Hand-over after the visit to the machining-centre builder.

They need a three-phase centrifugal coolant pump that hangs upright in the machine's tank, motor above. Their present pumps stop on chips and when the tank runs low. We would build 3,000 a year.

**Duty**
- 250 l/min at 15 m head, water-based coolant up to 50 °C.
- Chips up to 3 mm get past the screen.
- The tank is sometimes empty for ten minutes with the pump running.
- Operators close the valve while it runs. The filter housing takes no more than 3 bar.
- 12,000 running hours before the bearings need changing.

**Fit**
- The tank top has an opening of 265 x 204 mm with 30 mm corner radii. The pump must go in through it and then cover it.
- Four M8 threaded holes lie round it on 258 x 218 mm, on the same centre.
- The tank is 350 mm deep inside. The bottom 40 mm is sludge. Coolant stands 60 to 180 mm below the tank top.
- Their riser is a 48.3 mm pipe with a G1 1/2 male thread. It stands upright on the opening's long centre line, 87.5 mm from its centre.
- Headroom above the tank top is 320 mm in the machine. The tank rolls out when a pump is changed.

**Supply and surroundings**
- 460 V, 60 Hz. The starter is for a 1.5 kW motor, with an overload relay of 2.5 to 4 A.
- Coolant mist and splashes, 40 °C air: IP55 for the motor.

**Mass and cost**
- Two people change it by hand, so they ask for 30 kg at most.
- Works cost under 320 dollars, motor included.

**Our works**
We are a pump and motor works. Two limits matter: the foundry cannot pour pure aluminium, only casting alloys, and the deburring tumbler bends any sheet part wider than 150 times its thickness.

**Design reasoning**

Heights are measured from the tank top, positive upward.

## What the tank and the closed valve demand

1. **Loads.** At about 3,450 rpm, 1.5 kW is 1,500 / (2π x 57.5) = 4.2 N m. I allow 12 N m for starting. I estimate 400 N of axial thrust, and up to 220 N of side load on the impeller against a closed valve. Both need a test.

2. **Impeller diameter: 112 mm.** The duty sets a lower limit and the filter an upper one.
   - Tip speed is π x 0.112 x 57.5 = 20.2 m/s.
   - At 250 l/min, with vanes 9 mm high ending at 20 degrees, the swirl is about 12 m/s. Head is 20.2 x 12 / 9.81 x 0.7 = 17 m.
   - Closed pressure is about 0.6 x 1,000 x 20.2² = 2.45 bar. I size the casing for 2.8 bar.
   - By the same sums 100 mm gives only about 12 m, and 125 mm reaches 3.1 bar.

## Keeping chips and dry running away from anything that rubs

3. **No bearing in the coolant.** A plain bearing at the pump end would steady the shaft, but chips would score it and an empty tank would starve it. Both ball bearings therefore sit in the motor, and the impeller overhangs the lower one by 278 mm.

4. **One shaft from fan to impeller.** A separate motor on a coupling above the plate fails on headroom: about 260 mm of motor plus two 50 mm shaft ends is 360 mm, against 320. Below the plate, the coupling would hang in the coolant when the tank is full. So we build the motor round the pump's shaft.

5. **Stem 27 mm, bush bore 27.9 mm.** A bronze bush in the column's floor throttles the leakage without touching, with 0.45 mm a side. At 220 N the stem bends about 0.31 mm there. With the same gap, a 23 mm stem would bend about 0.49 mm and rub. The shaft is 420 stainless, which resists coolant and hardens under the seals.

6. **Leakage path.** What passes the bush leaves by the column's lower windows. A rubber splash ring at -33 mm throws off what creeps higher. Its underside is 23 mm above the highest coolant level, so the motor's lip seal meets only mist.

7. **Semi-open impeller.** A closed one needs a core and hides chips. This one has five vanes, with 0.5 mm under them, set by shims. In coolant at 50 °C the aluminium column outgrows the shaft by about 0.09 mm, which widens that gap. Five back vanes lower the thrust and the pressure at the bush. The cutwater stands 5 mm off the rim.

## Getting a wide pump through a narrow opening

8. **Volute.** The outlet turns up beside the column, 130 mm from the shaft. The casting measures about 262 x 199 mm and passes the opening. The pump then slides about 11 mm toward its short side.

9. **Plate in two halves.** The plate is 285 x 245 mm and lies between column flanges that are both larger than its 104 mm bore. To pass even the smaller flange, a one-piece plate would need a hole of over 146 mm, which would swallow the four clamping screws on their 130 mm circle. Laid on top of the column instead, it would keep the motor's 3.5 mm spigot from centring the column. So a long and a short half are laser cut from 4.76 mm 5052 aluminium, put round the column, butt welded and ground flush. Steel would add 1.4 kg.

10. **Column.** An A356 tube, 97 mm outside with a 7 mm wall. It weighs 2.4 kg; in grey iron it would weigh 6.3 kg. To help hold the 320 dollars, its floor is also the volute's cover, which saves a casting and a joint. The joint is metal on metal, since a weep falls back into the tank.

## A motor for this shaft and this foundry

11. **Core and cage.** The stator is 135 mm across and 90 mm long, with a 0.4 mm air gap. Pure aluminium is not available, so the cage is A356, which conducts less well. Bars of about 49 mm² and deep end rings make up part of the difference.

12. **Housing.** Die-cast A380 with fins. Iron would weigh about 2.7 times as much for the same shape. The rear shield stays in grey iron, since its bearing has to slide in the seat. The flange shield is A356: in iron it would bring the pump to 30.8 kg. Its bearing doesn't slide, so the seat is bored tighter, to K7, against part of what it opens when hot. Four M5 x 190 bolts tie them together.

13. **Bearings.** A sealed 6206 below is held both ways and takes thrust and weight. A 6205 above slides against a wave washer, so heat can lengthen the shaft.

14. **Fan cover.** It is 175 mm across its seats. Sheet of 1.21 mm gives a ratio of 145, which the tumbler accepts; 1.0 mm would give 175.

## Making 3,000 a year

- **Volute, column, impeller, shields:** sand-cast, the column and flange shield in A356 and the rest in grey iron, then turned, and drilled or, for the impeller, broached. They need draft and machining stock; pump walls are 6 mm or more.
- **Housing, terminal box:** die-cast A380. Fins follow the slides.
- **Shaft:** turned, milled, hardened, ground. **Bush:** turned CuSn12.
- **Plates, box lid, star link, impeller washer, rating plate:** laser cut from stock thicknesses.
- **Cores:** stamped 0.5 mm electrical steel. The cage is gravity cast into the rotor's stack. **Winding:** enamelled copper, wound, drawn in and varnished.
- **Fan, terminal board:** injection moulded with drafted walls.
- **Fan cover:** drawn and pierced DC01.
- **Tie bolts:** cold headed, thread rolled, hardened.
- **Slot liners and wedges:** cut and folded aramid paper. **Gaskets, splash ring:** die-cut nitrile.
- **Bought:** bearings, seals, circlips, wave washer, key, shims, gland, grommet, stator pin, screws, nuts and most washers.

## Assembly, from the motor down

1. Insulate and wind the stator; shrink it into the housing, keyway over the pin.
2. Shrink the rotor onto the shaft, against its shoulder.
3. Fit the lower bearing and its bore circlip in the flange shield. Press this onto the shaft; add shaft circlip and seal. Press on the upper bearing.
4. Lower the housing over the rotor. Add rear shield with wave washer and seal, tie bolts, fan and cover.
5. Fit terminal box, board, leads, gland, cable and lid.
6. Weld the plate round the column and press in the bush. Slide on the splash ring, then the column, and screw it to the motor from below with 15 N m; full torque would sink the M8 heads into the aluminium.
7. Fit shim, key, impeller, washers and bolt. Turn by hand.
8. Bolt on the volute, outlet under the riser hole, also with 15 N m.

## Check against the brief

| Target | Verdict |
|---|---|
| 250 l/min at 15 m | To be tested; calculated 17 m |
| Closed pressure, 3 bar at most | To be tested; calculated 2.45 bar |
| 460 V, 1.5 kW, 2.5 to 4 A | To be tested; 1,500 / (1.73 x 460 x 0.8 x 0.8) = 2.9 A. Estimated pump power peaks at 1.4 kW |
| 3 mm chips | Met in the main flow: 5 mm at the cutwater; the channels between the vanes are 9 mm high and about 15 mm wide at the inlet |
| Ten minutes dry | Met: no fixed part touches the shaft below the motor |
| Enter and cover the opening | Entering is met only as drawn: 262 x 199 mm passes, with only 3 mm to spare in length. A sand casting's tolerance can use that up, so the volute's drawing must cap its length below 265 mm. Covering is met: the plate laps 10 mm at the ends, 20 mm at the sides |
| Tank holes | Met: 9 mm holes on 258 x 218 mm. Each tank screw needs a plain washer, 16 mm across, or its head sinks into the aluminium |
| Riser | Met: G1 1/2 socket at 87.5 mm, 52 mm hole above it |
| Clear of sludge | To be tested: the inlet is 25 mm above the sludge, but its suction may stir some up |
| Levels of 60 to 180 mm | To be tested: the volute's joint lies at 210 mm, so the impeller stays covered, but at the lowest level the inlet is only 105 mm deep. If it draws air there at 250 l/min, it needs a wider mouth |
| Headroom 320 mm | Met: 277 mm |
| 12,000 h | To be tested. With a closed valve the lower bearing carries 570 N sideways and about 560 N downward, an equivalent 1,275 N: (19,500 / 1,275)³ x 10⁶ / 207,000 = 17,000 h |
| IP55 | To be tested |
| 30 kg | To be tested: about 29.2 kg calculated, which a first pump must confirm on the scales. The iron volute and stiff shaft cost the mass. With column, plate and flange shield in iron and steel the pump would weigh 36.2 kg, 11.1 kg of it in these parts; in aluminium they save 11.1 x (1 - 1/2.7) = 7.0 kg. Column and plate need a test for corrosion by the coolant, most of all round the bronze bush, and the column for wear by chips |
| 320 dollars | Not costed: castings, bought parts and hours must be priced before release. Served by the coreless impeller, the column's floor as cover, and plates without press tools |

**Weak spots**
- At full side load only 0.14 mm of the bush gap remains for runout and misalignment. The flange shield's bearing seat opens by about 0.03 mm when hot, which can take 0.04 mm of that. A tolerance chain from bearing seat to bush must show that the remaining 0.10 mm is enough; if not, the bush must be bored wider.
- Thin slivers can lodge in the 0.5 mm under the vanes, the 1 mm behind the back vanes and the bush gap. The pump must run with the builder's own chips; if it jams, these gaps have to change.
- The alloy cage runs hotter than pure aluminium would. Whether the winding stays cool enough in 40 °C air needs a heat run at full load; if it doesn't, the core must grow longer. That adds about 1 kg per 10 mm, and what exceeds the 0.8 kg left below the 30 kg limit must be saved elsewhere.
- Cage and impeller are balanced singly, so vibration of the assembled rotor needs a test, with the pump on its aluminium plate, which is only a third as stiff as steel.

design.py (build123d, millimetres) builds the pieces and their assembly, and ends with product, the parts list, where each made piece names the folder of its shop programs. Its other words: bodies: what moves as one, the first standing still; joins: how the copies of a body hold; joints: a tree, each at 0 in the pose drawn; after: joints that move first; cables: drawn only; order: each copy with the way it comes from, and how far; show: about six seconds of the product at work; stands: false if it is held, hung or bolted down; mounted: what a wall, door or bench holds; along: threaded on before the wire is fixed; in_place: wound, tied or threaded where it sits; yearly: how many are made in a year; spec: the ratings, loads, sizes and flows of such a product; harnesses: wires and cables with their ends, holds and runs, cut to length. Part 1 of 2:

FILE: design.py
import math
from functools import cache

from build123d import *


# Stations along the shaft, from the underside of the tank plate toward the fan
INLET_Z, JOINT_Z, MOTOR_Z, CORE_Z, COVER_Z = -285, -210, 17, 132, 207
HOUSING_L = 152
FRONT_Z, REAR_Z = CORE_Z - HOUSING_L / 2, CORE_Z + HOUSING_L / 2
DIAGONAL = 45  # bolts, lugs and windows lie on the diagonals
PLAY = 0.05  # off each spigot
RIM_BEVEL = 1  # breaks the edge where a turned face runs out on a cast rim
TAP_DRILL, TAP_ROOM = {4: 3.3, 5: 4.2, 6: 5, 8: 6.8}, 2.5
VOLUTE_TAP, SHAFT_TAP, FLANGE_TAP, TIE_TAP = (8, 16), (8, 21), (8, 16), (5, 17)  # thread and its depth
COVER_TAP, NECK_TAP, LID_TAP, EARTH_TAP = (4, 9), (5, 12), (6, 16), (4, 8.5)
CLEAR = {4: 4.5, 5: 5.5, 6: 6.6, 8: 9}
LOCK_D, LOCK_T = {4: 7.6, 5: 9.2, 8: 14.8}, {4: 0.9, 5: 1.2, 8: 2}  # DIN 127 B

# Tank plate
PLATE_T = 4.76
PLATE_W, PLATE_LONG, PLATE_SHORT, PLATE_R = 245, 185, 100, 5
PLATE_BORE, RISER_D, TANK_HOLE_EDGE = 104, 52, 13.5

# Column
COLUMN_D, COLUMN_BORE, HEAD_D, FOOT_D, FOOT_T = 97, 83, 146, 180, 9
FOOT_PCD, LUG_R, FOOT_FILLET, HEAD_FILLET = 185, 9.5, 4, 3
WINDOW_L, WINDOW_W, WINDOW_ZS = 49, 45, (-33, -170)
FLANGE_D, FLANGE_PCD, FLANGE_SPIGOT, FLANGE_SPIGOT_H = 160, 130, 110, 3.5  # IEC 60072 flange FT130 (B14)
RECESS_Z = MOTOR_Z - FLANGE_SPIGOT_H - 0.5
SPIGOT_D, SPIGOT_Z, HUB_ROOM, BOSS_D, BOSS_Z = 122, JOINT_Z - 16, 48, 50, -192
BUSH_Z, BUSH_D, BUSH_BORE, BUSH_TIGHT, COLLAR_D, COLLAR_T = JOINT_Z - 5, 35, 27.9, 0.06, 40, 2
BUSH_L = BOSS_Z - BUSH_Z

# Volute, from its joint face
SPIRAL_Z, SPIRAL_R, SPIRAL_STEP, CHANNEL_R, WALL = -31, 78.5, 3.5, 21, 6
NECK_D, NECK_Z, LUG_DROP, JOINT_R = 68, INLET_Z - JOINT_Z, 3, 95.5
OUTLET_X, OUTLET_Z, SOCKET_D, SOCKET_Z = -130, 17, 63, -24
OUTLET_D, OUTLET_PITCH, OUTLET_CORE, OUTLET_THREAD, OUTLET_DEPTH = 47.8, 2.309, 45, 22, 30  # ISO 228 G1 1/2
EYE_D, WEAR_D, WEAR_Z = 54, 116, -37
PASSAGE_R, PASSAGE_STEP, SLIT_H, TONGUE_L = CHANNEL_R - WALL, 10, 14, 16
THROAT_R, OUTLET_REACH = SPIRAL_R + SPIRAL_STEP, -OUTLET_X - SPIRAL_STEP
BRANCH_ANGLE = math.degrees(math.acos(THROAT_R / OUTLET_REACH))
THROAT = Pos(-SPIRAL_STEP, 0, SPIRAL_Z) * Rot(0, 0, BRANCH_ANGLE - 180)

# Impeller, from the tips of its vanes; its power peaks at about 1.4 kW, so no flow overloads the motor
IMPELLER_D, IMPELLER_Z = 112, JOINT_Z + WEAR_Z + 0.5
VANES, VANE_T, VANE_R, VANE_CENTRE, VANE_START, VANE_SWEEP = 5, 4, 43, 21.5, 208, 85
VANE_H, SHROUD_T, RIB_H, RIB_L, HUB_D, HUB_LOW, HUB_TOP, HUB_FILLET = 9, 6, 4.5, 30, 36, 7, 27.5, 3
KEY_W, KEY_L, KEY_DEPTH, KEY_HUB_DEPTH = 6, 14, 3.5, 2.8  # DIN 6885 A
SHIM_T, WASHER_D, WASHER_T = 1, 32, 3.42  # the fitter picks shims of 0.2 to 2 to set the gap under the vanes

# Shaft and bearings
BEARING_BORE, BEARING_D, BEARING_W, BEARING_SPLIT = 30, 62, 16, 40.2  # ISO 15, 6206
REAR_BEARING_BORE, REAR_BEARING_D, REAR_BEARING_W, REAR_BEARING_SPLIT = 25, 52, 15, 33.6  # ISO 15, 6205
SEAL_D, REAR_SEAL_D, SEAL_W, SEAL_DEPTH, SEAL_SHOULDER = 47, 40, 7, 8.5, 2.5  # DIN 3760
LEAD_IN, SEAL_LEAD, TRACK_RELIEF = math.tan(math.radians(20)), 1.2, 0.05  # the bearings pass clear over the seals' tracks
LOWER_BEARING_Z, UPPER_BEARING_Z, FAN_Z, FAN_HUB_L, WAVE_H = 28, 203, 236, 17, 2.4
END_D, STEM_D, BODY_D, TAIL_D, NOSE_D, END_PLAY, SEAT_TIGHT = 20, 27, 36, 31, 22.5, 0.02, 0.01
ROTOR_BORE, ROTOR_TIGHT = 32, 0.04  # ISO 286 H7/s6
SHAFT_FOOT, SHAFT_TOP, FAN_FLAT, CHAMFER = -238, 257, 8.5, 0.8
CENTRE_D = 11  # 60 degree centre round the end thread, after DIN 332 D
CENTRE_DEPTH = CENTRE_D / 2 / math.tan(math.radians(30))
SHOULDER_Z = IMPELLER_Z + HUB_TOP + SHIM_T
KEY_Z = (SHAFT_FOOT + SHOULDER_Z) / 2
CLIP_T, CLIP_SLOT, BEARING_GROOVE = 1.5, 1.6, 28.6  # DIN 471
FAN_CLIP_T, FAN_SLOT, FAN_GROOVE = 1.2, 1.3, 19  # DIN 471
BORE_CLIP_T, BORE_SLOT, BORE_GROOVE = 2, 2.15, 65  # DIN 472
SPLASH_D, SPLASH_T, SPLASH_BORE = 44, 8, 25.4

# Motor housing, from its middle
SHELL_R, FIN_R, FIN_END_R, FIN_SLOPE_Z = 72.5, 88, 80, 51
FINS, FIN_PITCH, FIN_T, FIN_DRAFT = 10, 11, 2.2, 2.5
PAD_H, PAD_Y, PAD_Z, PAD_W, PAD_L = 74, 45, 27.5, 12.5, 45
NOTCH_ZS, NOTCH_W, NOTCH_DEPTH = (-40, -15, 15, 40), 8.5, 11
TIE_R, TIE_D, EAR_L, EAR_R = 79, 5, 12.5, 6
TIE_L, TIE_PITCH, TIE_THREAD, TIE_FLATS, TIE_HEAD = 190, 0.8, 22, 8, 3.5
NECK_H, NECK_L, NECK_W, BOX_Z = 91, 68, 60, 34
NECK_SCREWS, NECK_SINK, NECK_WALL, LEAD_X = (58, 50), 6, 4, 20
LEAD_D, GROMMET_D, GROMMET_T, GROMMET_R = 12, 16, 3, 70.2
FRONT_BORE, WAIST_D, REGISTER_D, REGISTER_H = 138, 130.5, 149, 4

# Stator and rotor
STATOR_D, STATOR_TIGHT, STATOR_BORE, CORE_L, AIR_GAP = 135, 0.15, 72, 90, 0.4
SLOTS, SLOT_IN, SLOT_OUT, SLOT_W, SLOT_R, SLOT_MOUTH = 24, 38, 50, 9, 1.5, 2.5
LINER_T, LINER_L, WEDGE_T, WEDGE_LAP, WEDGE_R, COIL_R, COIL_L = 0.25, 96, 0.38, 4, 1, 61, 19
PIN_X, PIN_D, PIN_L, PIN_PROUD = -12, 3, 10, 2.5  # ISO 8752; it keys the stator when the hot housing eases its grip
KEYWAY_W, KEYWAY_DEPTH = 3.2, 3
BARS, BAR_R, BAR_H, BAR_W, SKEW, RING_T, RING_IN, RING_OUT = 18, 30.5, 8.4, 7.4, 15, 13, 19.5, 35

# End shields
RIM_T, RIM_STEP, SHIELD_LUG_W, SHIELD_LUG_R = 11, 1.5, 17, 86
SHIELD_H, SHIELD_BORE, SHIELD_WALL, FRONT_HUB_R, FRONT_HUB_H = FRONT_Z - MOTOR_Z, 146, 6, 38, 34
FLANGE_BOSS_H = FLANGE_TAP[1] + 10
REAR_LUG_W, LUG_BEVEL, REAR_H, REAR_HUB_R, REAR_HUB_LOW = 24, 1.5, 24.5, 33, -8
FRONT_SEAT_Z, REAR_SEAT_Z = LOWER_BEARING_Z - MOTOR_Z, UPPER_BEARING_Z + REAR_BEARING_W + WAVE_H - REAR_Z
DRAIN_D, DRAIN_L, DRAIN_WASHER_T = 5, 10, 1  # condensate drain at the floor of the flange shield
DRAIN_SEAT = Pos(0, 0.5 - FLANGE_D / 2, SHIELD_WALL + DRAIN_D / 2) * Rot(90, 0, 0)

# Fan and its cover
COVER_R, COVER_END_R, COVER_WALL_H, COVER_H, COVER_T = 86, 61, 47, 70, 1.21  # stiff enough to be tumbled
EMBOSS_W, EMBOSS_L, EMBOSS_R, COVER_SCREW_Z, COVER_SCREW_ANGLE = 29, 26, 87.5, 7.5, 40
REAR_LUG_R = EMBOSS_R - COVER_T - PLAY / 2
GRILLE_HOLE, GRILLE_PITCH, GRILLE_R = 8, 10.5, 51
FAN_D, FAN_DISC_D, FAN_H, FAN_T, BLADES, FAN_BORE = 144, 116, 25, 2.5, 7, 19.88

# Terminal box, from its underside; x runs toward the fan and y toward the gland
BOX_W, BOX_H, BOX_R, BOX_WALL, BOX_DRAFT, LID_T, LID_SCREWS = 110, 36, 8, 3, 1.5, 6.35, 94
GASKET_T, GASKET_GAP, STOP_D, CORNER_R = 1.5, 1.2, 9, 8
SPOT_D, SPOT_Z, SERRATED_D, SERRATED_T = 12.7, BOX_WALL - 0.3, 10, 0.9  # DIN 6798 A
GLAND_X, GLAND_Z, GLAND_H, GLAND_D, GLAND_PITCH, CABLE_D = -24, 19, 27, 20, 1.5, 8  # EN 60423 M20
BOARD_X, BOARD_L, BOARD_W, BOARD_H, BOARD_T, STUD_PITCH, STUD_ROWS = -15, 54, 35, 12, 3, 18, 22
POST_H, NUT_H, LINK_T, LINK_W, TAG_T = 4, 3.2, 0.76, 9, 0.8
EARTH_AT, EARTH_H = (14, 37), 14
TAIL_L, JACKET_L = 25, 9  # the supply cable, outside the gland and inside the box
LABEL_L, LABEL_ARC, LABEL_START, LABEL_T, LABEL_R, LABEL_Z = 70, 21, 2, 0.61, 2, 130  # stiff enough to be tumbled

AXIS = Pos(0, 0, PLATE_W / 2) * Plane.YZ.location
NECK_TOP = Plane((NECK_H, 0, BOX_Z), x_dir=(0, 0, 1), z_dir=(1, 0, 0))
BOX = AXIS * Pos(0, 0, CORE_Z) * NECK_TOP.offset(GASKET_GAP).location
PIN_SEAT, GROMMET_SEAT = NECK_TOP.location * Pos(PIN_X, 0, SHELL_R - NECK_H), NECK_TOP.location * Pos(LEAD_X, 0, GROMMET_R - NECK_H)
BOARD = BOX * Pos(BOARD_X, 0, BOX_WALL + BOARD_H)
GLAND_SEAT = Pos(GLAND_X, BOX_W / 2, BOX_H) * Rot(-90 - BOX_DRAFT, 0, 0) * Pos(0, BOX_H - GLAND_Z, 0)
FLIP = Rot(180, 0, 0)
UP = (Align.CENTER, Align.CENTER, Align.MIN)
DOWN = (Align.CENTER, Align.CENTER, Align.MAX)


def four(radius, z, start=DIAGONAL):
    return [Rot(0, 0, start + 90 * i) * Pos(radius, 0, z) for i in range(4)]


def grid(dx, dy, nx=2, ny=2, z=0):
    return [Pos(dx * (i - (nx - 1) / 2), dy * (j - (ny - 1) / 2), z) for j in range(ny) for i in range(nx)]


def cover_screws(radius, z):
    return [place * Rot(0, 90, 0) for place in four(radius, z, COVER_SCREW_ANGLE)]


STUDS, POSTS = grid(STUD_PITCH, STUD_ROWS, 3, 2), grid(STUD_PITCH, 0, 2, 1)


def turned(*points, arc=360):
    """A body of revolution through (r, z) or (r, z, corner radius)."""
    with BuildPart() as body:
        with BuildSketch(Plane.XZ) as section:
            with BuildLine():
                Polyline(*[p[:2] for p in points], close=True)
            make_face()
            for r, z, radius in (p for p in points if len(p) == 3):
                fillet(section.vertices().sort_by_distance((r, z, 0))[0], radius)
        revolve(axis=Axis.Z, revolution_arc=arc)
    return body.part


def ring(outer, bore, height, z=0):
    return turned((bore / 2, z), (outer / 2, z), (outer / 2, z + height), (bore / 2, z + height))


def tapped(d, depth):
    """A blind tapped hole below z = 0, drilled a little deeper than its thread."""
    r, floor = TAP_DRILL[d] / 2, -depth - TAP_ROOM
    return turned((0, 0), (d / 2, 0), (d / 2, -depth), (r, -depth), (r, floor), (0, floor - 0.6 * r))


def seal_seat(d):
    """A seal's bore below z = 0, with its lead-in and its shoulder."""
    r, passage = d / 2, d / 2 - SEAL_SHOULDER
    return turned((0, 0), (r + SEAL_LEAD * LEAD_IN, 0), (r, -SEAL_LEAD), (r, -SEAL_DEPTH), (passage, -SEAL_DEPTH), (passage, -2 * SEAL_DEPTH), (0, -2 * SEAL_DEPTH))


def branch(radius):
    """It leaves the spiral on a tangent, at the throat, for the outlet."""
    with BuildPart() as body:
        with Locations(Pos(OUTLET_X, 0, SPIRAL_Z) * Rot(0, 0, BRANCH_ANGLE) * Rot(90, 0, 0)):
            Cylinder(radius, math.sqrt(OUTLET_REACH**2 - THROAT_R**2), align=UP)
            Sphere(radius, arc_size2=0, align=DOWN)
    return body.part


def volute_outside(stock=0):
    floor, small, bevel = SPIRAL_Z - CHANNEL_R, SPIRAL_R - SPIRAL_STEP, RIM_BEVEL + stock
    with BuildPart() as body:
        for centre, r, arc in ((SPIRAL_STEP, small, 185 + BRANCH_ANGLE), (-SPIRAL_STEP, THROAT_R, BRANCH_ANGLE - 180)):
            with BuildSketch(Plane.XZ):
                with Locations((centre, SPIRAL_Z)):
                    SlotCenterToCenter(2 * r, 2 * CHANNEL_R)
                split(bisect_by=Plane.YZ.offset(centre))
            revolve(axis=Axis((centre, 0, 0), (0, 0, arc)), revolution_arc=abs(arc))
        with Locations((0, 0, SPIRAL_Z)):
            Cylinder(small - 3 * SPIRAL_STEP, 2 * CHANNEL_R)
        add(branch(CHANNEL_R))
        add(turned((0, stock), (FOOT_D / 2 - bevel, stock), (FOOT_D / 2, -RIM_BEVEL), (FOOT_D / 2 + 0.7, SPIRAL_Z), (0, SPIRAL_Z)))
        add(turned((0, NECK_Z), (NECK_D / 2, NECK_Z, 1.5), (NECK_D / 2 + 0.5, floor, 3), (NECK_D / 2 + 5, floor), (0, SPIRAL_Z)))
        with Locations(four(FOOT_PCD / 2, 0)):
            add(turned((0, stock), (LUG_R - 0.7 - bevel, stock), (LUG_R - 0.7, -RIM_BEVEL), (LUG_R, SPIRAL_Z), (LUG_R - 1, SPIRAL_Z - 8, 7), (0, SPIRAL_Z - 9)))
        # The joint face runs on past the bolts and carries the column's ears; only the lugs' tips stand back
        add(turned((JOINT_R, stock), (JOINT_R + 0.2, -LUG_DROP), (JOINT_R + LUG_R, -LUG_DROP), (JOINT_R + LUG_R, stock)), mode=Mode.SUBTRACT)
        with Locations((OUTLET_X, 0)):
            add(turned((0, OUTLET_Z + stock), (SOCKET_D / 2, OUTLET_Z + stock), (SOCKET_D / 2 + 0.7, SOCKET_Z, 7), (CHANNEL_R - 2, SPIRAL_Z + 0.5), (0, SPIRAL_Z + 0.5)))
    return body.part


def spiral_passage():
    """A round channel on a two-centre spiral: it opens from nothing at the cutwater to the branch's bore at the throat"""
    with BuildPart() as passage:
        with BuildSketch():  # the slit from impeller to channel ends at the cutwater's nose
            with Locations((PASSAGE_STEP, 0)):
                Circle(THROAT_R - PASSAGE_STEP)
            split(bisect_by=Plane.ZX)
            with Locations((THROAT_R - PASSAGE_R - 4, 0)):
                Ellipse(7, TONGUE_L, mode=Mode.SUBTRACT)
        extrude(amount=SLIT_H / 2, both=True)
        for side, start in ((1, THROAT_R), (-1, THROAT_R - 4 * PASSAGE_STEP)):
            with BuildSketch(Plane.XZ):
                with Locations((start, 0)):
                    Circle(PASSAGE_R)
            revolve(axis=Axis((side * PASSAGE_STEP, 0, 0), (0, 0, side)), revolution_arc=180)
    return THROAT * passage.part


def volute_inside(stock=0):
    floor, step, top = SPIRAL_Z - PASSAGE_R - 1, OUTLET_Z - OUTLET_DEPTH, OUTLET_Z + stock
    mouth, bore, wear = SPIGOT_D / 2 - stock, OUTLET_CORE / 2 - 2.5, WEAR_Z + stock
    with BuildPart() as room:
        add([spiral_passage(), branch(PASSAGE_R)])
        with Locations(four(FOOT_PCD / 2, 0)):  # metal under the bolt holes
            add(turned((0, 0), (LUG_R, 0), (LUG_R, -VOLUTE_TAP[1] - 8.5, 7), (0, -VOLUTE_TAP[1] - 8.5)), mode=Mode.SUBTRACT)
        add(turned((0, floor), (WEAR_D / 2 + 2, floor), (WEAR_D / 2 - stock / 5, wear), (0, wear)), mode=Mode.SUBTRACT)
        add(turned((0, floor), (SPIGOT_D / 2 + 2, floor), (SPIGOT_D / 2 + 2, wear), (0, wear), arc=30), rotation=(0, 0, BRANCH_ANGLE + 150), mode=Mode.SUBTRACT)  # the cutwater's foot
        add(turned((0, NECK_Z), (EYE_D / 2, NECK_Z), (EYE_D / 2, wear), (mouth, wear), (mouth, stock), (0, stock)))
        with Locations((OUTLET_X, 0)):
            add(turned((0, top), (bore, top), (bore, step), (PASSAGE_R - 1.5, SPIRAL_Z + 1), (0, SPIRAL_Z + 1)))
    return room.part


def make_volute():
    with BuildPart() as volute:
        add(volute_outside())
        add(volute_inside(), mode=Mode.SUBTRACT)
        with Locations((OUTLET_X, 0, OUTLET_Z)):
            CounterBoreHole(OUTLET_CORE / 2, OUTLET_D / 2, OUTLET_THREAD, OUTLET_DEPTH)
        chamfer(volute.faces().sort_by(Axis.Z)[-1].edges(), RIM_BEVEL)
        with Locations(four(FOOT_PCD / 2, 0)):
            add(tapped(*VOLUTE_TAP), mode=Mode.SUBTRACT)
    return volute.part


def foot_outline():
    with BuildSketch() as foot:
        Circle(FOOT_D / 2)
        with PolarLocations(FOOT_PCD / 2, 4):
            Circle(LUG_R)
        fillet([v for v in foot.vertices() if math.hypot(v.X, v.Y) < FOOT_PCD / 2], 12)
    return foot.sketch


def column_inside(top=MOTOR_Z):
    floor = JOINT_Z + FOOT_T
    with BuildPart() as room:
        add(turned((0, BOSS_Z), (BOSS_D / 2, BOSS_Z, 2), (BOSS_D / 2 + 1, floor, 3), (COLUMN_BORE / 2, floor, 4), (COLUMN_BORE / 2, top), (0, top)))
        with BuildSketch(Plane.YZ):
            with Locations([(0, z) for z in WINDOW_ZS]):
                SlotOverall(WINDOW_L, WINDOW_W, rotation=90)
        extrude(amount=COLUMN_D, both=True)
    return room.part


def make_column():
    r, spigot, back = COLUMN_D / 2, (SPIGOT_D - PLAY) / 2, JOINT_Z + FOOT_T
    with BuildPart() as column:
        with BuildSketch(Plane.XY.offset(JOINT_Z)):
            add(foot_outline())
        extrude(amount=FOOT_T)
        chamfer(column.edges().filter_by(Plane.XY), RIM_BEVEL)
        add(turned((0, SPIGOT_Z), (spigot, SPIGOT_Z), (spigot, back), (r, back, FOOT_FILLET), (r, PLATE_T, HEAD_FILLET), (HEAD_D / 2, PLATE_T),
                   (HEAD_D / 2, MOTOR_Z), (FLANGE_SPIGOT / 2, MOTOR_Z), (FLANGE_SPIGOT / 2, RECESS_Z), (0, RECESS_Z)))
        add(column_inside(), mode=Mode.SUBTRACT)
        with Locations(Pos(0, 0, SPIGOT_Z) * FLIP):
            CounterBoreHole(BUSH_D / 2, HUB_ROOM / 2, BUSH_Z - SPIGOT_Z)
        with Locations(four(FOOT_PCD / 2, back, 0) + four(FLANGE_PCD / 2, MOTOR_Z, 0)):
            Hole(CLEAR[8] / 2, MOTOR_Z)
    return column.part


def plate_half(length):
    """The halves go on between the column's flanges and are butt welded into one plate, ground flush"""
    with BuildPart() as plate:
        with BuildSketch():
            RectangleRounded(2 * length, PLATE_W, PLATE_R)
            Circle(PLATE_BORE / 2, mode=Mode.SUBTRACT)
            with Locations(four(FLANGE_PCD / 2, 0)):
                Circle(CLEAR[8] / 2, mode=Mode.SUBTRACT)
            with GridLocations(2 * (length - TANK_HOLE_EDGE), PLATE_W - 2 * TANK_HOLE_EDGE, 2, 2):
                Circle(CLEAR[8] / 2, mode=Mode.SUBTRACT)
            split(bisect_by=Plane.YZ)
        extrude(amount=PLATE_T)
    return plate.part


def make_long_plate():
    with BuildPart() as plate:
        add(plate_half(PLATE_LONG), rotation=(0, 0, 180))
        with Locations((OUTLET_X, 0)):
            Hole(RISER_D / 2)
    return plate.part


def make_short_plate():
    return plate_half(PLATE_SHORT)


def impeller_body(stock=0):
    r, hub, back, draft = IMPELLER_D / 2 + stock, HUB_D / 2, VANE_H + SHROUD_T, stock / 4
    with BuildPart() as body:
        with BuildSketch(Plane.XY.offset(-stock)):  # arcs that end swept back, at 20 degrees to the rim
            with BuildLine(mode=Mode.PRIVATE):
                camber = CenterArc((VANE_CENTRE, 0), VANE_R, VANE_START, VANE_SWEEP)
            with PolarLocations(0, VANES):
                SlotArc(camber, VANE_T)
        extrude(amount=VANE_H + stock, taper=-1.5)
        add(turned((0, HUB_LOW - stock), (hub - draft, HUB_LOW - stock), (hub + 0.5, VANE_H), (2 * r, VANE_H), (2 * r, back),
                   (hub + 0.5, back, HUB_FILLET), (hub, HUB_TOP + stock), (0, HUB_TOP + stock)))
        fillet([e for e in body.edges().filter_by_position(Axis.Z, VANE_H - 0.1, VANE_H + 0.1) if not e.is_closed], 2)
        add(turned((0, -stock), (r, -stock), (r + draft, VANE_H), (r - draft, HUB_TOP + stock), (0, HUB_TOP + stock)), mode=Mode.INTERSECT)
        with BuildSketch(Plane.XY.offset(back)):  # back vanes lower the thrust on the bearing and the pressure at the bush
            with PolarLocations((IMPELLER_D - RIB_L) / 2 - 2, VANES):
                SlotOverall(RIB_L, VANE_T)
        extrude(amount=RIB_H + stock, taper=1.5)
    return body.part


def make_impeller():
    with BuildPart() as impeller:
        add(impeller_body())
        with BuildSketch():
            Circle(END_D / 2)
            Rectangle(END_D / 2 + KEY_HUB_DEPTH, KEY_W, align=(Align.MIN, Align.CENTER))
        extrude(amount=HUB_TOP, mode=Mode.SUBTRACT)
    return impeller.part


def shaft_steps():
    """(diameter, from, to) of each step, from the impeller to the fan; between steps that don't meet lies a lead-in cone."""
    core_low, core_high, rear_top = CORE_Z - CORE_L / 2, CORE_Z + CORE_L / 2, UPPER_BEARING_Z + REAR_BEARING_W
    return [(END_D - END_PLAY, SHAFT_FOOT, SHOULDER_Z),
            (STEM_D, SHOULDER_Z, RECESS_Z - 4),
            (BEARING_BORE - TRACK_RELIEF, RECESS_Z, LOWER_BEARING_Z),
            (BEARING_BORE + SEAT_TIGHT, LOWER_BEARING_Z, LOWER_BEARING_Z + BEARING_W),
            (BODY_D, LOWER_BEARING_Z + BEARING_W, core_low),
            (ROTOR_BORE + ROTOR_TIGHT, core_low, core_high),
            (TAIL_D, core_high + 4, UPPER_BEARING_Z),
            (REAR_BEARING_BORE + SEAT_TIGHT, UPPER_BEARING_Z, rear_top),
            (REAR_BEARING_BORE - TRACK_RELIEF, rear_top, FAN_Z - 3.5),
            (NOSE_D, FAN_Z),
            (END_D - END_PLAY, FAN_Z, SHAFT_TOP)]


def make_shaft():
    with BuildPart() as shaft:
        add(turned((0, SHAFT_FOOT), *[(d / 2, z) for d, *ends in shaft_steps() for z in ends], (0, SHAFT_TOP)))
        ends = shaft.edges().filter_by(GeomType.CIRCLE).group_by(Axis.Z)
        chamfer(ends[0] + ends[-1], CHAMFER)
        add(ring(BODY_D, BEARING_GROOVE, -CLIP_SLOT, LOWER_BEARING_Z), mode=Mode.SUBTRACT)
        add(ring(BODY_D, FAN_GROOVE, FAN_SLOT, FAN_Z + FAN_HUB_L), mode=Mode.SUBTRACT)
        with BuildSketch(Plane.YZ.offset(END_D / 2 - KEY_DEPTH)):
            with Locations((0, KEY_Z)):
                SlotOverall(KEY_L, KEY_W, rotation=90)
        extrude(amount=KEY_W, mode=Mode.SUBTRACT)
        with Locations((FAN_FLAT, 0, FAN_Z)):
            Box(END_D, END_D, SHAFT_TOP - FAN_Z, align=(Align.MIN, Align.CENTER, Align.MIN), mode=Mode.SUBTRACT)
        with Locations(Pos(0, 0, SHAFT_FOOT) * FLIP):
            add(tapped(*SHAFT_TAP), mode=Mode.SUBTRACT)
            Cone(0, CENTRE_D / 2, CENTRE_DEPTH, align=DOWN, mode=Mode.SUBTRACT)
    return shaft.part


def make_throttle_bush():
    r, bore = (BUSH_D + BUSH_TIGHT) / 2, BUSH_BORE / 2
    return turned((bore, -COLLAR_T), (COLLAR_D / 2, -COLLAR_T), (COLLAR_D / 2, 0), (r, 0), (r, BUSH_L - 1.5), (r - 0.5, BUSH_L), (bore, BUSH_L))


def make_splash_ring():
    return ring(SPLASH_D, SPLASH_BORE, SPLASH_T)


def make_impeller_washer():
    return ring(WASHER_D, CLEAR[8], WASHER_T)


def fin(y):
    """A fin that points along +x, with its tip on the circle of the fins."""
    end = HOUSING_L / 2
    tip, low, root = (math.sqrt(r**2 - y**2) for r in (FIN_R, FIN_END_R, SHELL_R - 2.5))
    with BuildPart() as blade:
        with BuildSketch(Plane.XZ.offset(-y)) as outline:
            with BuildLine():
                Polyline((low, end - 1.5), (root, end - 0.7), (root, 1 - end), (tip, 3 - end), (tip, FIN_SLOPE_Z))
                RadiusArc((tip, FIN_SLOPE_Z), (low, end - 1.5), -FIN_R)
            make_face()
            fillet(outline.vertices().sort_by(Axis.Y)[1], 4)
        extrude(amount=FIN_PITCH / 2, both=True)
        with BuildSketch():
            with Locations((FIN_R - 19, y)):
                Trapezoid(FIN_T + 80 * math.tan(math.radians(FIN_DRAFT)), 40, 90 - FIN_DRAFT, rotation=-90)
            Circle(FIN_R, mode=Mode.INTERSECT)
        extrude(amount=end, both=True, mode=Mode.INTERSECT)
    return blade.part


@cache
def fin_bank():
    """A quarter of the fins, with the notched pads that take bolt-on feet."""
    with BuildPart() as bank:
        add([fin(place.position.Y) for place in grid(0, FIN_PITCH, 1, FINS)])
        with BuildSketch(Plane.YZ.offset(PAD_H)):
            with GridLocations(2 * PAD_Y, 2 * PAD_Z, 2, 2):
                Rectangle(PAD_W, PAD_L)
        extrude(amount=-25, taper=-FIN_DRAFT)
        with BuildSketch(Plane.YZ.offset(PAD_H)):  # nut pockets
            with GridLocations(2 * PAD_Y - 2, 2 * PAD_Z, 2, 2), GridLocations(0, PAD_L / 2 - 1, 1, 2):
                Rectangle(7.5, PAD_L / 2 - 4)
        extrude(amount=-22, taper=3, mode=Mode.SUBTRACT)
        with BuildSketch(Plane.XZ.offset(PAD_Y + 4), Plane.XZ.offset(-PAD_Y - 4)) as notches:
            with Locations([(PAD_H - NOTCH_DEPTH / 2 + 0.5, z) for z in NOTCH_ZS]):
                Trapezoid(NOTCH_W, NOTCH_DEPTH + 1, 87, rotation=90)
            fillet(notches.vertices().group_by(Axis.X)[0], 3)
        extrude(amount=5, both=True, mode=Mode.SUBTRACT)
    return bank.part


def ear_pair(end):
    """The two ears that guide a tie bolt, and the rib between them; their flanks are drafted along the slides, like the fins."""
    centre, between = TIE_R * math.cos(math.radians(DIAGONAL)), HOUSING_L / 2 - EAR_L
    tip, flank = centre + EAR_R, centre - EAR_R - 0.5
    root = flank - (tip - flank) * math.tan(math.radians(FIN_DRAFT))
    with BuildPart() as ears:
        with BuildSketch() as ear:
            Polygon((root, root), (tip, flank), (tip, tip), (flank, tip), align=None)
            fillet(ear.vertices().sort_by_distance((0, 0, 0))[-1], EAR_R)
        extrude(amount=end, both=True)
        add(turned((0, 6 - between), (FIN_R, -between), (FIN_R, between), (0, between - 6)), mode=Mode.SUBTRACT)
        with Locations((centre - 4.2, centre - 4.2)):
            Box(3.4, 3.4, HOUSING_L - EAR_L)
    return ears.part


def neck_opening():
    with BuildSketch() as opening:
        Rectangle(NECK_L - 2 * NECK_WALL, NECK_W - 2 * NECK_WALL)
        with GridLocations(NECK_L, NECK_W, 2, 2):
            Rectangle(20, 20, mode=Mode.SUBTRACT)
    return opening.sketch


def housing_body(stock=0):
    end, rim, nose, register = HOUSING_L / 2 + stock, 3 - HOUSING_L / 2, -HOUSING_L / 2 - REGISTER_H, (REGISTER_D - PLAY) / 2 + stock
    with BuildPart() as body:
        add(fin_bank())
        with BuildSketch(NECK_TOP.offset(stock)):
            RectangleRounded(NECK_L - stock / 10, NECK_W - stock / 10, 0.5)
        extrude(amount=-30, taper=-FIN_DRAFT)
        with BuildSketch(NECK_TOP.offset(stock)):
            add(neck_opening())
        extrude(amount=-30, taper=FIN_DRAFT, mode=Mode.SUBTRACT)
        add(turned((0, nose), (register, nose), (register + stock / 4, -end), (TIE_R, -end), (TIE_R, rim), (SHELL_R, rim + 0.5), (SHELL_R, end), (0, end)))
        with PolarLocations(0, 4):
            add(ear_pair(end))
        with PolarLocations(0, 3, 90, 270):
            add(fin_bank())
        with Locations(GROMMET_SEAT):  # a flat for the grommet
            Cone(GROMMET_D / 2 + 0.6, GROMMET_D / 2 + 1, 3, align=UP, mode=Mode.SUBTRACT)
    return body.part


def front_bore():
    """Cast to size; its waist is the stator's shoulder."""
    nose = -HOUSING_L / 2 - REGISTER_H
    return turned((0, nose), (FRONT_BORE / 2, nose), (WAIST_D / 2, -CORE_L / 2), (0, -CORE_L / 2))


def make_motor_housing():
    with BuildPart() as housing:
        add(housing_body())
        with Locations((0, 0, HOUSING_L / 2)):
            Hole(STATOR_D / 2, (HOUSING_L + CORE_L) / 2)
        add(front_bore(), mode=Mode.SUBTRACT)
        with Locations(four(TIE_R, 0)):
            Hole(CLEAR[5] / 2)
        with Locations(NECK_TOP):
            with Locations(grid(*NECK_SCREWS)):
                Hole(CLEAR[5] / 2, NECK_SINK)
            with Locations(grid(*NECK_SCREWS, z=-NECK_SINK)):
                add(tapped(*NECK_TAP), mode=Mode.SUBTRACT)
        with Locations(GROMMET_SEAT):
            Hole(LEAD_D / 2, 10)
        with Locations(PIN_SEAT):
            Hole(PIN_D / 2, PIN_L)
    return housing.part


def slot_shape(inset=0):
    """A stator slot between parallel teeth, or the room inside its liner."""
    with BuildSketch() as slot:
        with Locations((SLOT_OUT - 10, 0)):
            Trapezoid(SLOT_W, 20, 90 - 180 / SLOTS, rotation=90)
        fillet(slot.vertices().group_by(Axis.X)[-1], SLOT_R)
        if inset:
            offset(amount=-inset)
        split(bisect_by=Plane.YZ.offset(SLOT_IN))
    return slot.sketch


def wedge_shape(inset=0):
    """The outside of the U that shuts a slot, or with an inset its inside; its legs lap the liner."""
    with BuildSketch() as wedge:
        add(slot_shape(LINER_T + inset))
        split(bisect_by=Plane.YZ.offset(SLOT_IN + inset))
        split(bisect_by=Plane.YZ.offset(SLOT_IN + WEDGE_LAP), keep=Keep.BOTTOM)
        fillet(wedge.vertices().group_by(Axis.X)[0], WEDGE_R - inset)
    return wedge.sketch


def make_stator_core():
    with BuildPart() as core:
        with BuildSketch():
            Circle((STATOR_D + STATOR_TIGHT) / 2)
            Circle(STATOR_BORE / 2, mode=Mode.SUBTRACT)
            with PolarLocations(0, SLOTS):
                add(slot_shape(), mode=Mode.SUBTRACT)
                Rectangle(SLOT_IN + 1, SLOT_MOUTH, align=(Align.MIN, Align.CENTER), mode=Mode.SUBTRACT)
            with Locations((STATOR_D / 2, 0)):  # stamped keyway: it slides over the housing's pin
                Rectangle(2 * KEYWAY_DEPTH, KEYWAY_W, mode=Mode.SUBTRACT)
        extrude(amount=CORE_L / 2, both=True)
    return core.part


def make_slot_liner():
    with BuildPart() as liner:
        with BuildSketch():
            add(slot_shape())
            add(slot_shape(LINER_T), mode=Mode.SUBTRACT)
        extrude(amount=LINER_L / 2, both=True)
    return liner.part


def make_slot_wedge():
    with BuildPart() as wedge:
        with BuildSketch():
            add(wedge_shape())
            add(wedge_shape(WEDGE_T), mode=Mode.SUBTRACT)
        extrude(amount=LINER_L / 2, both=True)
    return wedge.part


def make_stator_winding():
    """The three phases, with the paper between them, as one body"""
    low, high = LINER_L / 2, LINER_L / 2 + COIL_L
    with BuildSketch() as coil_side:
        add(slot_shape(LINER_T))
        split(bisect_by=Plane.YZ.offset(SLOT_IN + WEDGE_LAP))
        add(wedge_shape(WEDGE_T))
    with BuildPart() as winding:
        add(turned((SLOT_IN + 1, low), (COIL_R, low, 5), (COIL_R, high, 6), (SLOT_IN + 1, high, 6)))
        mirror(about=Plane.XY)
        with BuildSketch():
            with PolarLocations(0, SLOTS):
                add(coil_side.sketch)
        extrude(amount=low, both=True)
    return winding.part


def rotor_bars():
    with BuildSketch(Plane.XY.offset(-CORE_L / 2)) as section:
        with Locations((BAR_R, 0)):
            Trapezoid(BAR_W, BAR_H, 90 - 180 / BARS, rotation=90)
        fillet(section.vertices(), 1)
    bar = Solid.extrude_linear_with_rotation(section.sketch.face(), (0, 0, -CORE_L / 2), (0, 0, CORE_L), SKEW)
    return [Rot(0, 0, 360 / BARS * i) * bar for i in range(BARS)]


def make_rotor_core(stock=0):
    with BuildPart() as core:
        Cylinder(STATOR_BORE / 2 - AIR_GAP + stock, CORE_L)
        Hole(ROTOR_BORE / 2 - stock)
        add(rotor_bars(), mode=Mode.SUBTRACT)
    return core.part


def end_rings():
    low, high = CORE_L / 2, CORE_L / 2 + RING_T
    with BuildPart() as rings:
        add(turned((RING_IN, low), (RING_OUT, low), (RING_OUT - 0.25, high, 1), (RING_IN + 0.5, high, 1)))
        with BuildSketch(Plane.XY.offset(high)):  # blades stir the air round the coil ends
            with PolarLocations((RING_IN + RING_OUT) / 2, BARS // 2):
                Rectangle(10, 4.2)
        extrude(amount=5, taper=3)
        mirror(about=Plane.XY)
    return rings.part


def make_rotor_cage():
    with BuildPart() as cage:
        add(end_rings())
        add(rotor_bars())
    return cage.part


def flange_shield_body(stock=0):
    r, top, spigot, inside = FLANGE_D / 2 + RIM_STEP, SHIELD_H + stock, (FLANGE_SPIGOT - PLAY) / 2 + stock, SHIELD_BORE / 2
    with BuildPart() as body:
        add(turned((0, -FLANGE_SPIGOT_H - stock), (spigot, -FLANGE_SPIGOT_H - stock), (spigot + stock / 4, -stock), (r, -stock), (r + 0.8 + stock / 40, top), (inside, top),
                   (inside - 1, SHIELD_WALL, 3), (FRONT_HUB_R + 1, SHIELD_WALL, 3), (FRONT_HUB_R, FRONT_HUB_H), (0, FRONT_HUB_H)))
        with BuildSketch(Plane.XY.offset(top)):  # lugs for the tie bolts
            with Locations(four(SHIELD_LUG_R - 5, 0)):
                RectangleRounded(10, SHIELD_LUG_W, 2)
        extrude(amount=RIM_T - top, taper=1.2)
        with BuildSketch():  # bosses for the flange screws
            with Locations(four(FLANGE_PCD / 2 + 2, 0)):
                RectangleRounded(22, 28, 4)
        extrude(amount=FLANGE_BOSS_H, taper=2)
        with BuildSketch(Plane.XY.offset(RIM_T)):  # notches under the lugs
            with Locations(four(inside + 10.5, 0)):
                RectangleRounded(20, SHIELD_LUG_W, 2)
        extrude(amount=-RIM_T - stock, taper=-2, mode=Mode.SUBTRACT)
    return body.part


def make_flange_shield():
    with BuildPart() as shield:
        add(flange_shield_body())
        add(ring(2 * SHIELD_LUG_R, FLANGE_D, RIM_T), mode=Mode.SUBTRACT)
        with Locations((0, 0, SHIELD_H)):
            Hole(REGISTER_D / 2, REGISTER_H + 1)
            Hole(BEARING_D / 2, SHIELD_H - FRONT_SEAT_Z)
        with Locations(Pos(0, 0, -FLANGE_SPIGOT_H) * FLIP):
            add(seal_seat(SEAL_D), mode=Mode.SUBTRACT)
        with Locations(DRAIN_SEAT):
            Hole(DRAIN_D / 2, DRAIN_L)
            Cylinder(SPOT_D / 2, 2 * RIM_STEP, align=UP, mode=Mode.SUBTRACT)
        add(ring(BORE_GROOVE, SEAL_D, BORE_SLOT, FRONT_SEAT_Z + BEARING_W), mode=Mode.SUBTRACT)
        with Locations([place * FLIP for place in four(FLANGE_PCD / 2, 0)]):
            add(tapped(*FLANGE_TAP), mode=Mode.SUBTRACT)
        with Locations(four(TIE_R, SHIELD_H)):
            add(tapped(*TIE_TAP), mode=Mode.SUBTRACT)
    return shield.part


def rear_shield_body(stock=0):
    """Its top falls toward the rim, so that water runs off."""
    register = (STATOR_D - PLAY) / 2 + stock
    with BuildPart() as body:
        with BuildSketch(Plane.XY.offset(REAR_H + stock)):
            with Locations(four(TIE_R + 2, 0)):
                RectangleRounded(26, REAR_LUG_W, 3)
        extrude(amount=-REAR_H - 2 * stock, taper=-2)
        add(turned((0, -stock), (REAR_LUG_R + 1.3 * stock, -stock), (REAR_LUG_R + stock, REAR_H + stock), (0, REAR_H + stock)), mode=Mode.INTERSECT)
        add(turned((0, REAR_HUB_LOW), (REAR_HUB_R - 1, REAR_HUB_LOW), (REAR_HUB_R, -REGISTER_H, 3), (register, -REGISTER_H), (register + stock / 8, -stock),
                   (SHELL_R + 0.5 + stock / 12, -stock), (SHELL_R, SHIELD_WALL - 1), (REAR_HUB_R + 0.5, SHIELD_WALL, 3), (REAR_HUB_R - stock / 37, REAR_H + stock), (0, REAR_H + stock)))
    return body.part


def make_rear_shield():
    with BuildPart() as shield:
        add(rear_shield_body())
        # The ends of the fan cover's embossed seats rest on this bevel
        add(turned((REAR_LUG_R - LUG_BEVEL, REAR_H), (REAR_LUG_R + 1, REAR_H), (REAR_LUG_R + 1, REAR_H - LUG_BEVEL - 1)), mode=Mode.SUBTRACT)
        with Locations(Pos(0, 0, REAR_HUB_LOW) * FLIP):
            Hole((REAR_BEARING_D + END_PLAY) / 2, REAR_SEAT_Z - REAR_HUB_LOW)
        with Locations((0, 0, REAR_H)):
            add(seal_seat(REAR_SEAL_D), mode=Mode.SUBTRACT)
        with Locations(four(TIE_R, 0)):
            Hole(CLEAR[5] / 2)
        with Locations(cover_screws(REAR_LUG_R, COVER_Z + COVER_SCREW_Z - REAR_Z)):
            add(tapped(*COVER_TAP), mode=Mode.SUBTRACT)
    return shield.part


def make_fan():
    hub = END_D / 2 + 3
    with BuildPart() as fan:
        with BuildSketch():
            with PolarLocations((FAN_D + END_D) / 4, BLADES, 180):  # the hub's thick side lies between two blades
                Rectangle((FAN_D - END_D) / 2, FAN_T)
        extrude(amount=FAN_H, taper=1)
        add(turned((0, FAN_HUB_L - 2), (hub + 5, FAN_HUB_L - 2), (FAN_D / 4, FAN_H), (0, FAN_H)), mode=Mode.SUBTRACT)
        add(turned((0, 0), (FAN_DISC_D / 2, 0), (FAN_DISC_D / 2 - 0.2, FAN_T), (hub + 0.3, FAN_T), (hub, FAN_HUB_L), (0, FAN_HUB_L)), rotation=(0, 0, 180))
        fillet([e for e in fan.edges().filter_by_position(Axis.Z, FAN_T - 0.1, FAN_H / 2) if e.is_interior], FAN_T / 2)  # blades, disc and hub run into each other
        with BuildSketch(Plane.XY.offset(FAN_HUB_L / 2)):  # drafted both ways from the waist that grips the shaft
            Circle(FAN_BORE / 2)
            split(bisect_by=Plane.YZ.offset(FAN_FLAT - PLAY), keep=Keep.BOTTOM)
        extrude(amount=FAN_HUB_L / 2, both=True, taper=-0.55, mode=Mode.SUBTRACT)
    return fan.part


def cover_form(inset=0, skirt=0):
    """The fan cover as a solid: its outside, or with an inset its inside."""
    r, top, lean = COVER_R - inset, COVER_H - inset, 0.4 * inset
    with BuildPart() as form:
        with BuildSketch(Plane.XY.offset(-skirt)):  # embossed seats for the shield's lugs
            with Locations(four(COVER_R - 1.4 * inset, 0)):
                Trapezoid(EMBOSS_W + 12, 10, 45, rotation=-90)
        extrude(amount=COVER_WALL_H + skirt)
        add(turned((0, -skirt), (EMBOSS_R - inset, -skirt), (EMBOSS_R - inset, EMBOSS_L - 1.5 - lean), (r - 2, EMBOSS_L + 2 - lean), (0, EMBOSS_L)), mode=Mode.INTERSECT)
        add(turned((0, -skirt), (r, -skirt), (r, COVER_WALL_H - lean, 8 - inset), (COVER_END_R - lean, top, 8 - inset), (0, top)))
    return form.part


def grille():
    return [place for place in grid(GRILLE_PITCH, GRILLE_PITCH, 10, 10) if place.position.length < GRILLE_R]


def make_fan_cover():
    with BuildPart() as cover:
        add(cover_form())
        add(cover_form(COVER_T), mode=Mode.SUBTRACT)
        with BuildSketch(Plane.XY.offset(COVER_H)):
            with Locations(grille()):
                RectangleRounded(GRILLE_HOLE, GRILLE_HOLE, 1)
        extrude(amount=-2 * COVER_T, mode=Mode.SUBTRACT)
        with Locations(cover_screws(EMBOSS_R, COVER_SCREW_Z)):
            Hole(CLEAR[4] / 2, 3)
    return cover.part


def terminal_box_body(stock=0):
    with BuildPart() as box:
        with BuildSketch(Plane.XY.offset(BOX_H)):
            RectangleRounded(BOX_W, BOX_W, BOX_R)
        extrude(amount=-BOX_H, taper=BOX_DRAFT)
        with BuildSketch(Plane.XY.offset(BOX_H)):
            Rectangle(BOX_W - 2 * BOX_WALL, BOX_W - 2 * BOX_WALL)
            with Locations(grid(LID_SCREWS, LID_SCREWS)):  # the gasket's land runs on inside the lid screws
                Circle(CORNER_R, mode=Mode.SUBTRACT)
            with Locations((GLAND_X - 4, BOX_W / 2)):  # thicker wall for the gland's thread
                Rectangle(38, 13, mode=Mode.SUBTRACT)
        extrude(amount=BOX_WALL - BOX_H, taper=2, mode=Mode.SUBTRACT)
        with Locations((BOARD_X, 0)), Locations(POSTS):
            Cone(4.2, 4.5, POST_H, align=DOWN)
        # Land and collars are milled and left bare, like the neck: they set the gaskets' squeeze and earth the housing and the lid
        Box(NECK_L - 2 * NECK_WALL - 1, NECK_W - 2 * NECK_WALL - 1, GASKET_GAP, align=DOWN)
        with Locations(grid(LID_SCREWS, LID_SCREWS, z=BOX_H)):
            Cylinder(STOP_D / 2, GASKET_GAP + stock, align=UP)
        with Locations(grid(LID_SCREWS, LID_SCREWS)):  # the corners are cored from below
            Cone(4.5, 3.5, 13, align=UP, mode=Mode.SUBTRACT)
        with Locations(EARTH_AT):
            Cone(5, 4.4, EARTH_H + stock, align=UP)
        with BuildSketch():
            with Locations((LEAD_X, 0)):
                SlotOverall(28, 14, rotation=90)
        extrude(amount=BOX_WALL, both=True, taper=-6, mode=Mode.SUBTRACT)
    return box.part


def make_terminal_box():
    with BuildPart() as box:
        add(terminal_box_body())
        with Locations(grid(LID_SCREWS, LID_SCREWS, z=BOX_H + GASKET_GAP)):
            add(tapped(*LID_TAP), mode=Mode.SUBTRACT)
        with Locations((*EARTH_AT, EARTH_H)):
            add(tapped(*EARTH_TAP), mode=Mode.SUBTRACT)
        with Locations((BOARD_X, 0)), Locations(POSTS):
            Hole(4 / 2)
        with Locations(grid(*NECK_SCREWS, z=SPOT_Z)):
            Hole(CLEAR[5] / 2)
            Cylinder(SPOT_D / 2, BOX_WALL, align=UP, mode=Mode.SUBTRACT)
        with Locations(GLAND_SEAT):
            Hole(GLAND_D / 2, 9)
    return box.part


def lid_outline(hole):
    with BuildSketch() as outline:
        RectangleRounded(BOX_W, BOX_W, BOX_R)
        with Locations(grid(LID_SCREWS, LID_SCREWS)):
            Circle(hole / 2, mode=Mode.SUBTRACT)
    return outline.sketch


def make_box_lid():
    with BuildPart() as lid:
        extrude(lid_outline(CLEAR[6]), LID_T)
    return lid.part


def make_lid_gasket():
    corner = BOX_W - LID_SCREWS + 2 * CORNER_R
    with BuildSketch() as opening:
        Rectangle(BOX_W - 2 * BOX_WALL, BOX_W - 2 * BOX_WALL)
        with GridLocations(BOX_W, BOX_W, 2, 2):
            RectangleRounded(corner, corner, CORNER_R, mode=Mode.SUBTRACT)
        offset(amount=-2)
    with BuildPart() as gasket:
        with BuildSketch():
            add(lid_outline(STOP_D + 0.6))
            add(opening.sketch, mode=Mode.SUBTRACT)
        extrude(amount=GASKET_T)
    return gasket.part


def make_neck_gasket():
    with BuildPart() as gasket:
        with BuildSketch():
            RectangleRounded(NECK_L, NECK_W, 1)
            Rectangle(NECK_L - 2 * NECK_WALL, NECK_W - 2 * NECK_WALL, mode=Mode.SUBTRACT)
            with Locations(grid(*NECK_SCREWS)):
                Rectangle(CLEAR[5], CLEAR[5], mode=Mode.SUBTRACT)
        extrude(amount=GASKET_T)
    return gasket.part


def make_terminal_board():
    under = Plane.XY.offset(-BOARD_T)
    with BuildPart() as board:
        with BuildSketch():
            RectangleRounded(BOARD_L, BOARD_W, 2)
        extrude(amount=-BOARD_H, taper=-1)
        with BuildSketch():  # the earthed screws sit in a well, away from the live tags
            Rectangle(BOARD_L - 4, 10)
        extrude(amount=BOARD_T - BOARD_H, taper=1, mode=Mode.SUBTRACT)
        with BuildSketch(under):
            with Locations(STUDS):  # pockets keep the studs' heads from turning
                Rectangle(STUD_PITCH - 4, 7.2)
        extrude(amount=BOARD_T - BOARD_H, taper=-1, mode=Mode.SUBTRACT)
        with Locations(STUDS + POSTS):
            Hole(CLEAR[4] / 2)
    return board.part


def make_star_link():
    with BuildPart() as link:
        with BuildSketch():
            SlotCenterToCenter(2 * STUD_PITCH, LINK_W)
            with GridLocations(STUD_PITCH, 0, 3, 1):
                Circle(CLEAR[4] / 2, mode=Mode.SUBTRACT)
        extrude(amount=LINK_T)
    return link.part


def make_rating_plate():
    r, end = FIN_R + LABEL_T, LABEL_L / 2
    with BuildPart() as plate:
        add(turned((FIN_R, -end), (r, -end), (r, end), (FIN_R, end), arc=LABEL_ARC))
        fillet(plate.edges().sort_by(SortBy.LENGTH)[:4], LABEL_R)
    return plate.part


def make_tie_bolt():
    with BuildPart() as bolt:
        with BuildSketch():
            RegularPolygon(TIE_FLATS / 2, 6, major_radius=False)
        extrude(amount=TIE_HEAD)
        Cylinder(TIE_D / 2, TIE_L, align=DOWN)
    return bolt.part


# Bought parts
def make_bearing_ring(diameter, between, width):
    r, split, middle = diameter / 2, between / 2 + 0.03 * (diameter > between), width / 2
    return turned((r, 0), (split, 0), (split, middle - 2), (split + 1, middle - 2), (split + 1, middle + 2), (split, middle + 2), (split, width), (r, width))


def make_hex_bolt(d, length, flats, head):
    with BuildPart() as bolt:
        with BuildSketch():
            RegularPolygon(flats / 2, 6, major_radius=False)
        extrude(amount=head)
        add(turned((0, 0), (flats / 2 + 1.7 * head, 0), (0.48 * flats, head), (0, head)), mode=Mode.INTERSECT)
        Cylinder(d / 2, length, align=DOWN)
    return bolt.part


def make_cap_screw(d, length, head_d, key):
    with BuildPart() as screw:
        add(turned((0, -length), (d / 2, -length), (d / 2, 0), (head_d / 2, 0), (head_d / 2, d, 0.8), (0, d)))
        with BuildSketch(Plane.XY.offset(d)):
            RegularPolygon(key / 2, 6, major_radius=False)
        extrude(amount=-0.55 * d, mode=Mode.SUBTRACT)
    return screw.part


def make_pan_screw(d, length, head_d, head):
    with BuildPart() as screw:
        add(turned((0, -length), (d / 2, -length), (d / 2, 0), (head_d / 2, 0), (head_d / 2, head, 0.55 * head), (0, head)))
        with BuildSketch(Plane.XY.offset(head)):
            Rectangle(d, d / 4)
            Rectangle(d / 4, d)
        extrude(amount=-0.6 * head, mode=Mode.SUBTRACT)
    return screw.part


def make_terminal_nut():
    with BuildPart() as nut:
        with BuildSketch():
            RegularPolygon(7 / 2, 6, major_radius=False)
            Circle(4 / 2, mode=Mode.SUBTRACT)
        extrude(amount=NUT_H)
    return nut.part


def make_lock_washer(d):
    with BuildPart() as washer:
        add(ring(LOCK_D[d], d + 0.3, LOCK_T[d]))
        with Locations(Location((d, 0, LOCK_T[d] / 2), (30, 0, 0))):
            Box(2 * d, LOCK_T[d] / 4, d, mode=Mode.SUBTRACT)
    return washer.part


def make_serrated_washer():
    with BuildPart() as washer:
        add(ring(SERRATED_D, 5.3, SERRATED_T))
        with PolarLocations(SERRATED_D / 2, 11):
            Box(2.4, 0.4, SERRATED_T, align=UP, mode=Mode.SUBTRACT)
    return washer.part


def make_stator_pin():
    with BuildPart() as pin:
        add(ring(PIN_D, 0.6 * PIN_D, -PIN_L))
        with Locations((0, PIN_D / 2)):
            Box(0.3, PIN_D, PIN_L, align=DOWN, mode=Mode.SUBTRACT)
    return pin.part

def make_grommet():
    with BuildPart() as grommet:
        add(turned((4, 2, 0.4), (GROMMET_D / 2, 2, 0.8), (GROMMET_D / 2, -GROMMET_T - 2, 0.8), (4, -GROMMET_T - 2, 0.4)))
        add(ring(GROMMET_D, LEAD_D, -GROMMET_T), mode=Mode.SUBTRACT)
    return grommet.part


def make_circlip(groove, width, lug, gap, thickness):
    """Width and lug stand outward from the groove's floor on a shaft, and are negative in a bore."""
    floor = groove / 2
    with BuildPart() as clip:
        with BuildSketch():
            edges = sorted([(floor, 0), (floor + 0.8 * width, 0.2 * width)], reverse=True)
            for (radius, shift), mode in zip(edges, (Mode.ADD, Mode.SUBTRACT)):
                with Locations((0, shift)):
                    Circle(radius, mode=mode)
            spread = math.degrees((gap / 2 + 2) / (floor + lug / 2))
            with PolarLocations(floor + 0.55 * lug, 2, -90 - spread, 4 * spread):
                RectangleRounded(0.9 * abs(lug), 4, 0.5)
                Circle(1, mode=Mode.SUBTRACT)
            Rectangle(gap + 1, groove, align=(Align.CENTER, Align.MAX), mode=Mode.SUBTRACT)
        extrude(amount=thickness)
    return clip.part


def make_wave_washer():
    sheet, turns = 0.6, [math.radians(10 * i) for i in range(36)]
    wave = (WAVE_H - sheet) / 2
    rims = [Edge.make_spline([(d / 2 * math.cos(a), d / 2 * math.sin(a), wave + wave * math.cos(3 * a)) for a in turns], periodic=True) for d in (43.5, 51.6)]
    with BuildPart() as washer:
        extrude(Face.make_surface_from_curves(*rims), amount=sheet, dir=(0, 0, 1))
    return washer.part


def make_shaft_seal(bore, diameter):
    """The dust lip is at its back, on z = 0; grease is packed between it and the sprung lip."""
    r, outer = (bore - TRACK_RELIEF) / 2, diameter / 2
    return turned((outer - 0.5, 0), (outer, 0.7), (outer, 6.3), (outer - 0.5, SEAL_W), (outer - 2, SEAL_W), (outer - 2, 2), (r + 2.1, 2), (r + 1.8, 3),
                  (r + 2.8, 4.6), (r + 2.1, 6.6), (r + 1.6, 6.6), (r, 5), (r + 1.4, 2), (r + 1.4, 1.3), (r, 0.7), (r, 0.3), (r + 1.5, 0))


def make_key():
    with BuildPart() as key:
        with BuildSketch():
            SlotOverall(KEY_L, KEY_W)
        extrude(amount=KEY_W)
        chamfer(key.edges().filter_by(Axis.Z, reverse=True), 0.3)
    return key.part


def make_cable_gland():
    """Body, seal and dome nut as one, closed on the cable"""
    with BuildPart() as gland:
        add(turned((0, -8), (GLAND_D / 2, -8), (GLAND_D / 2, 8), (12, 8), (12, GLAND_H, 6), (0, GLAND_H)))
        Cylinder(12.4, 1, align=UP)  # its sealing ring
        for z, height in ((1, 5.5), (7.5, 10)):
            with BuildSketch(Plane.XY.offset(z)):
                RegularPolygon(25 / 2, 6, major_radius=False)
            extrude(amount=height)
        Hole(CABLE_D / 2)
    return gland.part


def at(z):
    return AXIS * Pos(0, 0, z)


def copies(piece, base, places):
    return [base * place * piece for place in places]


if __name__ == "__main__":
    washer_z, foot_z = IMPELLER_Z + HUB_LOW - WASHER_T, JOINT_Z + FOOT_T
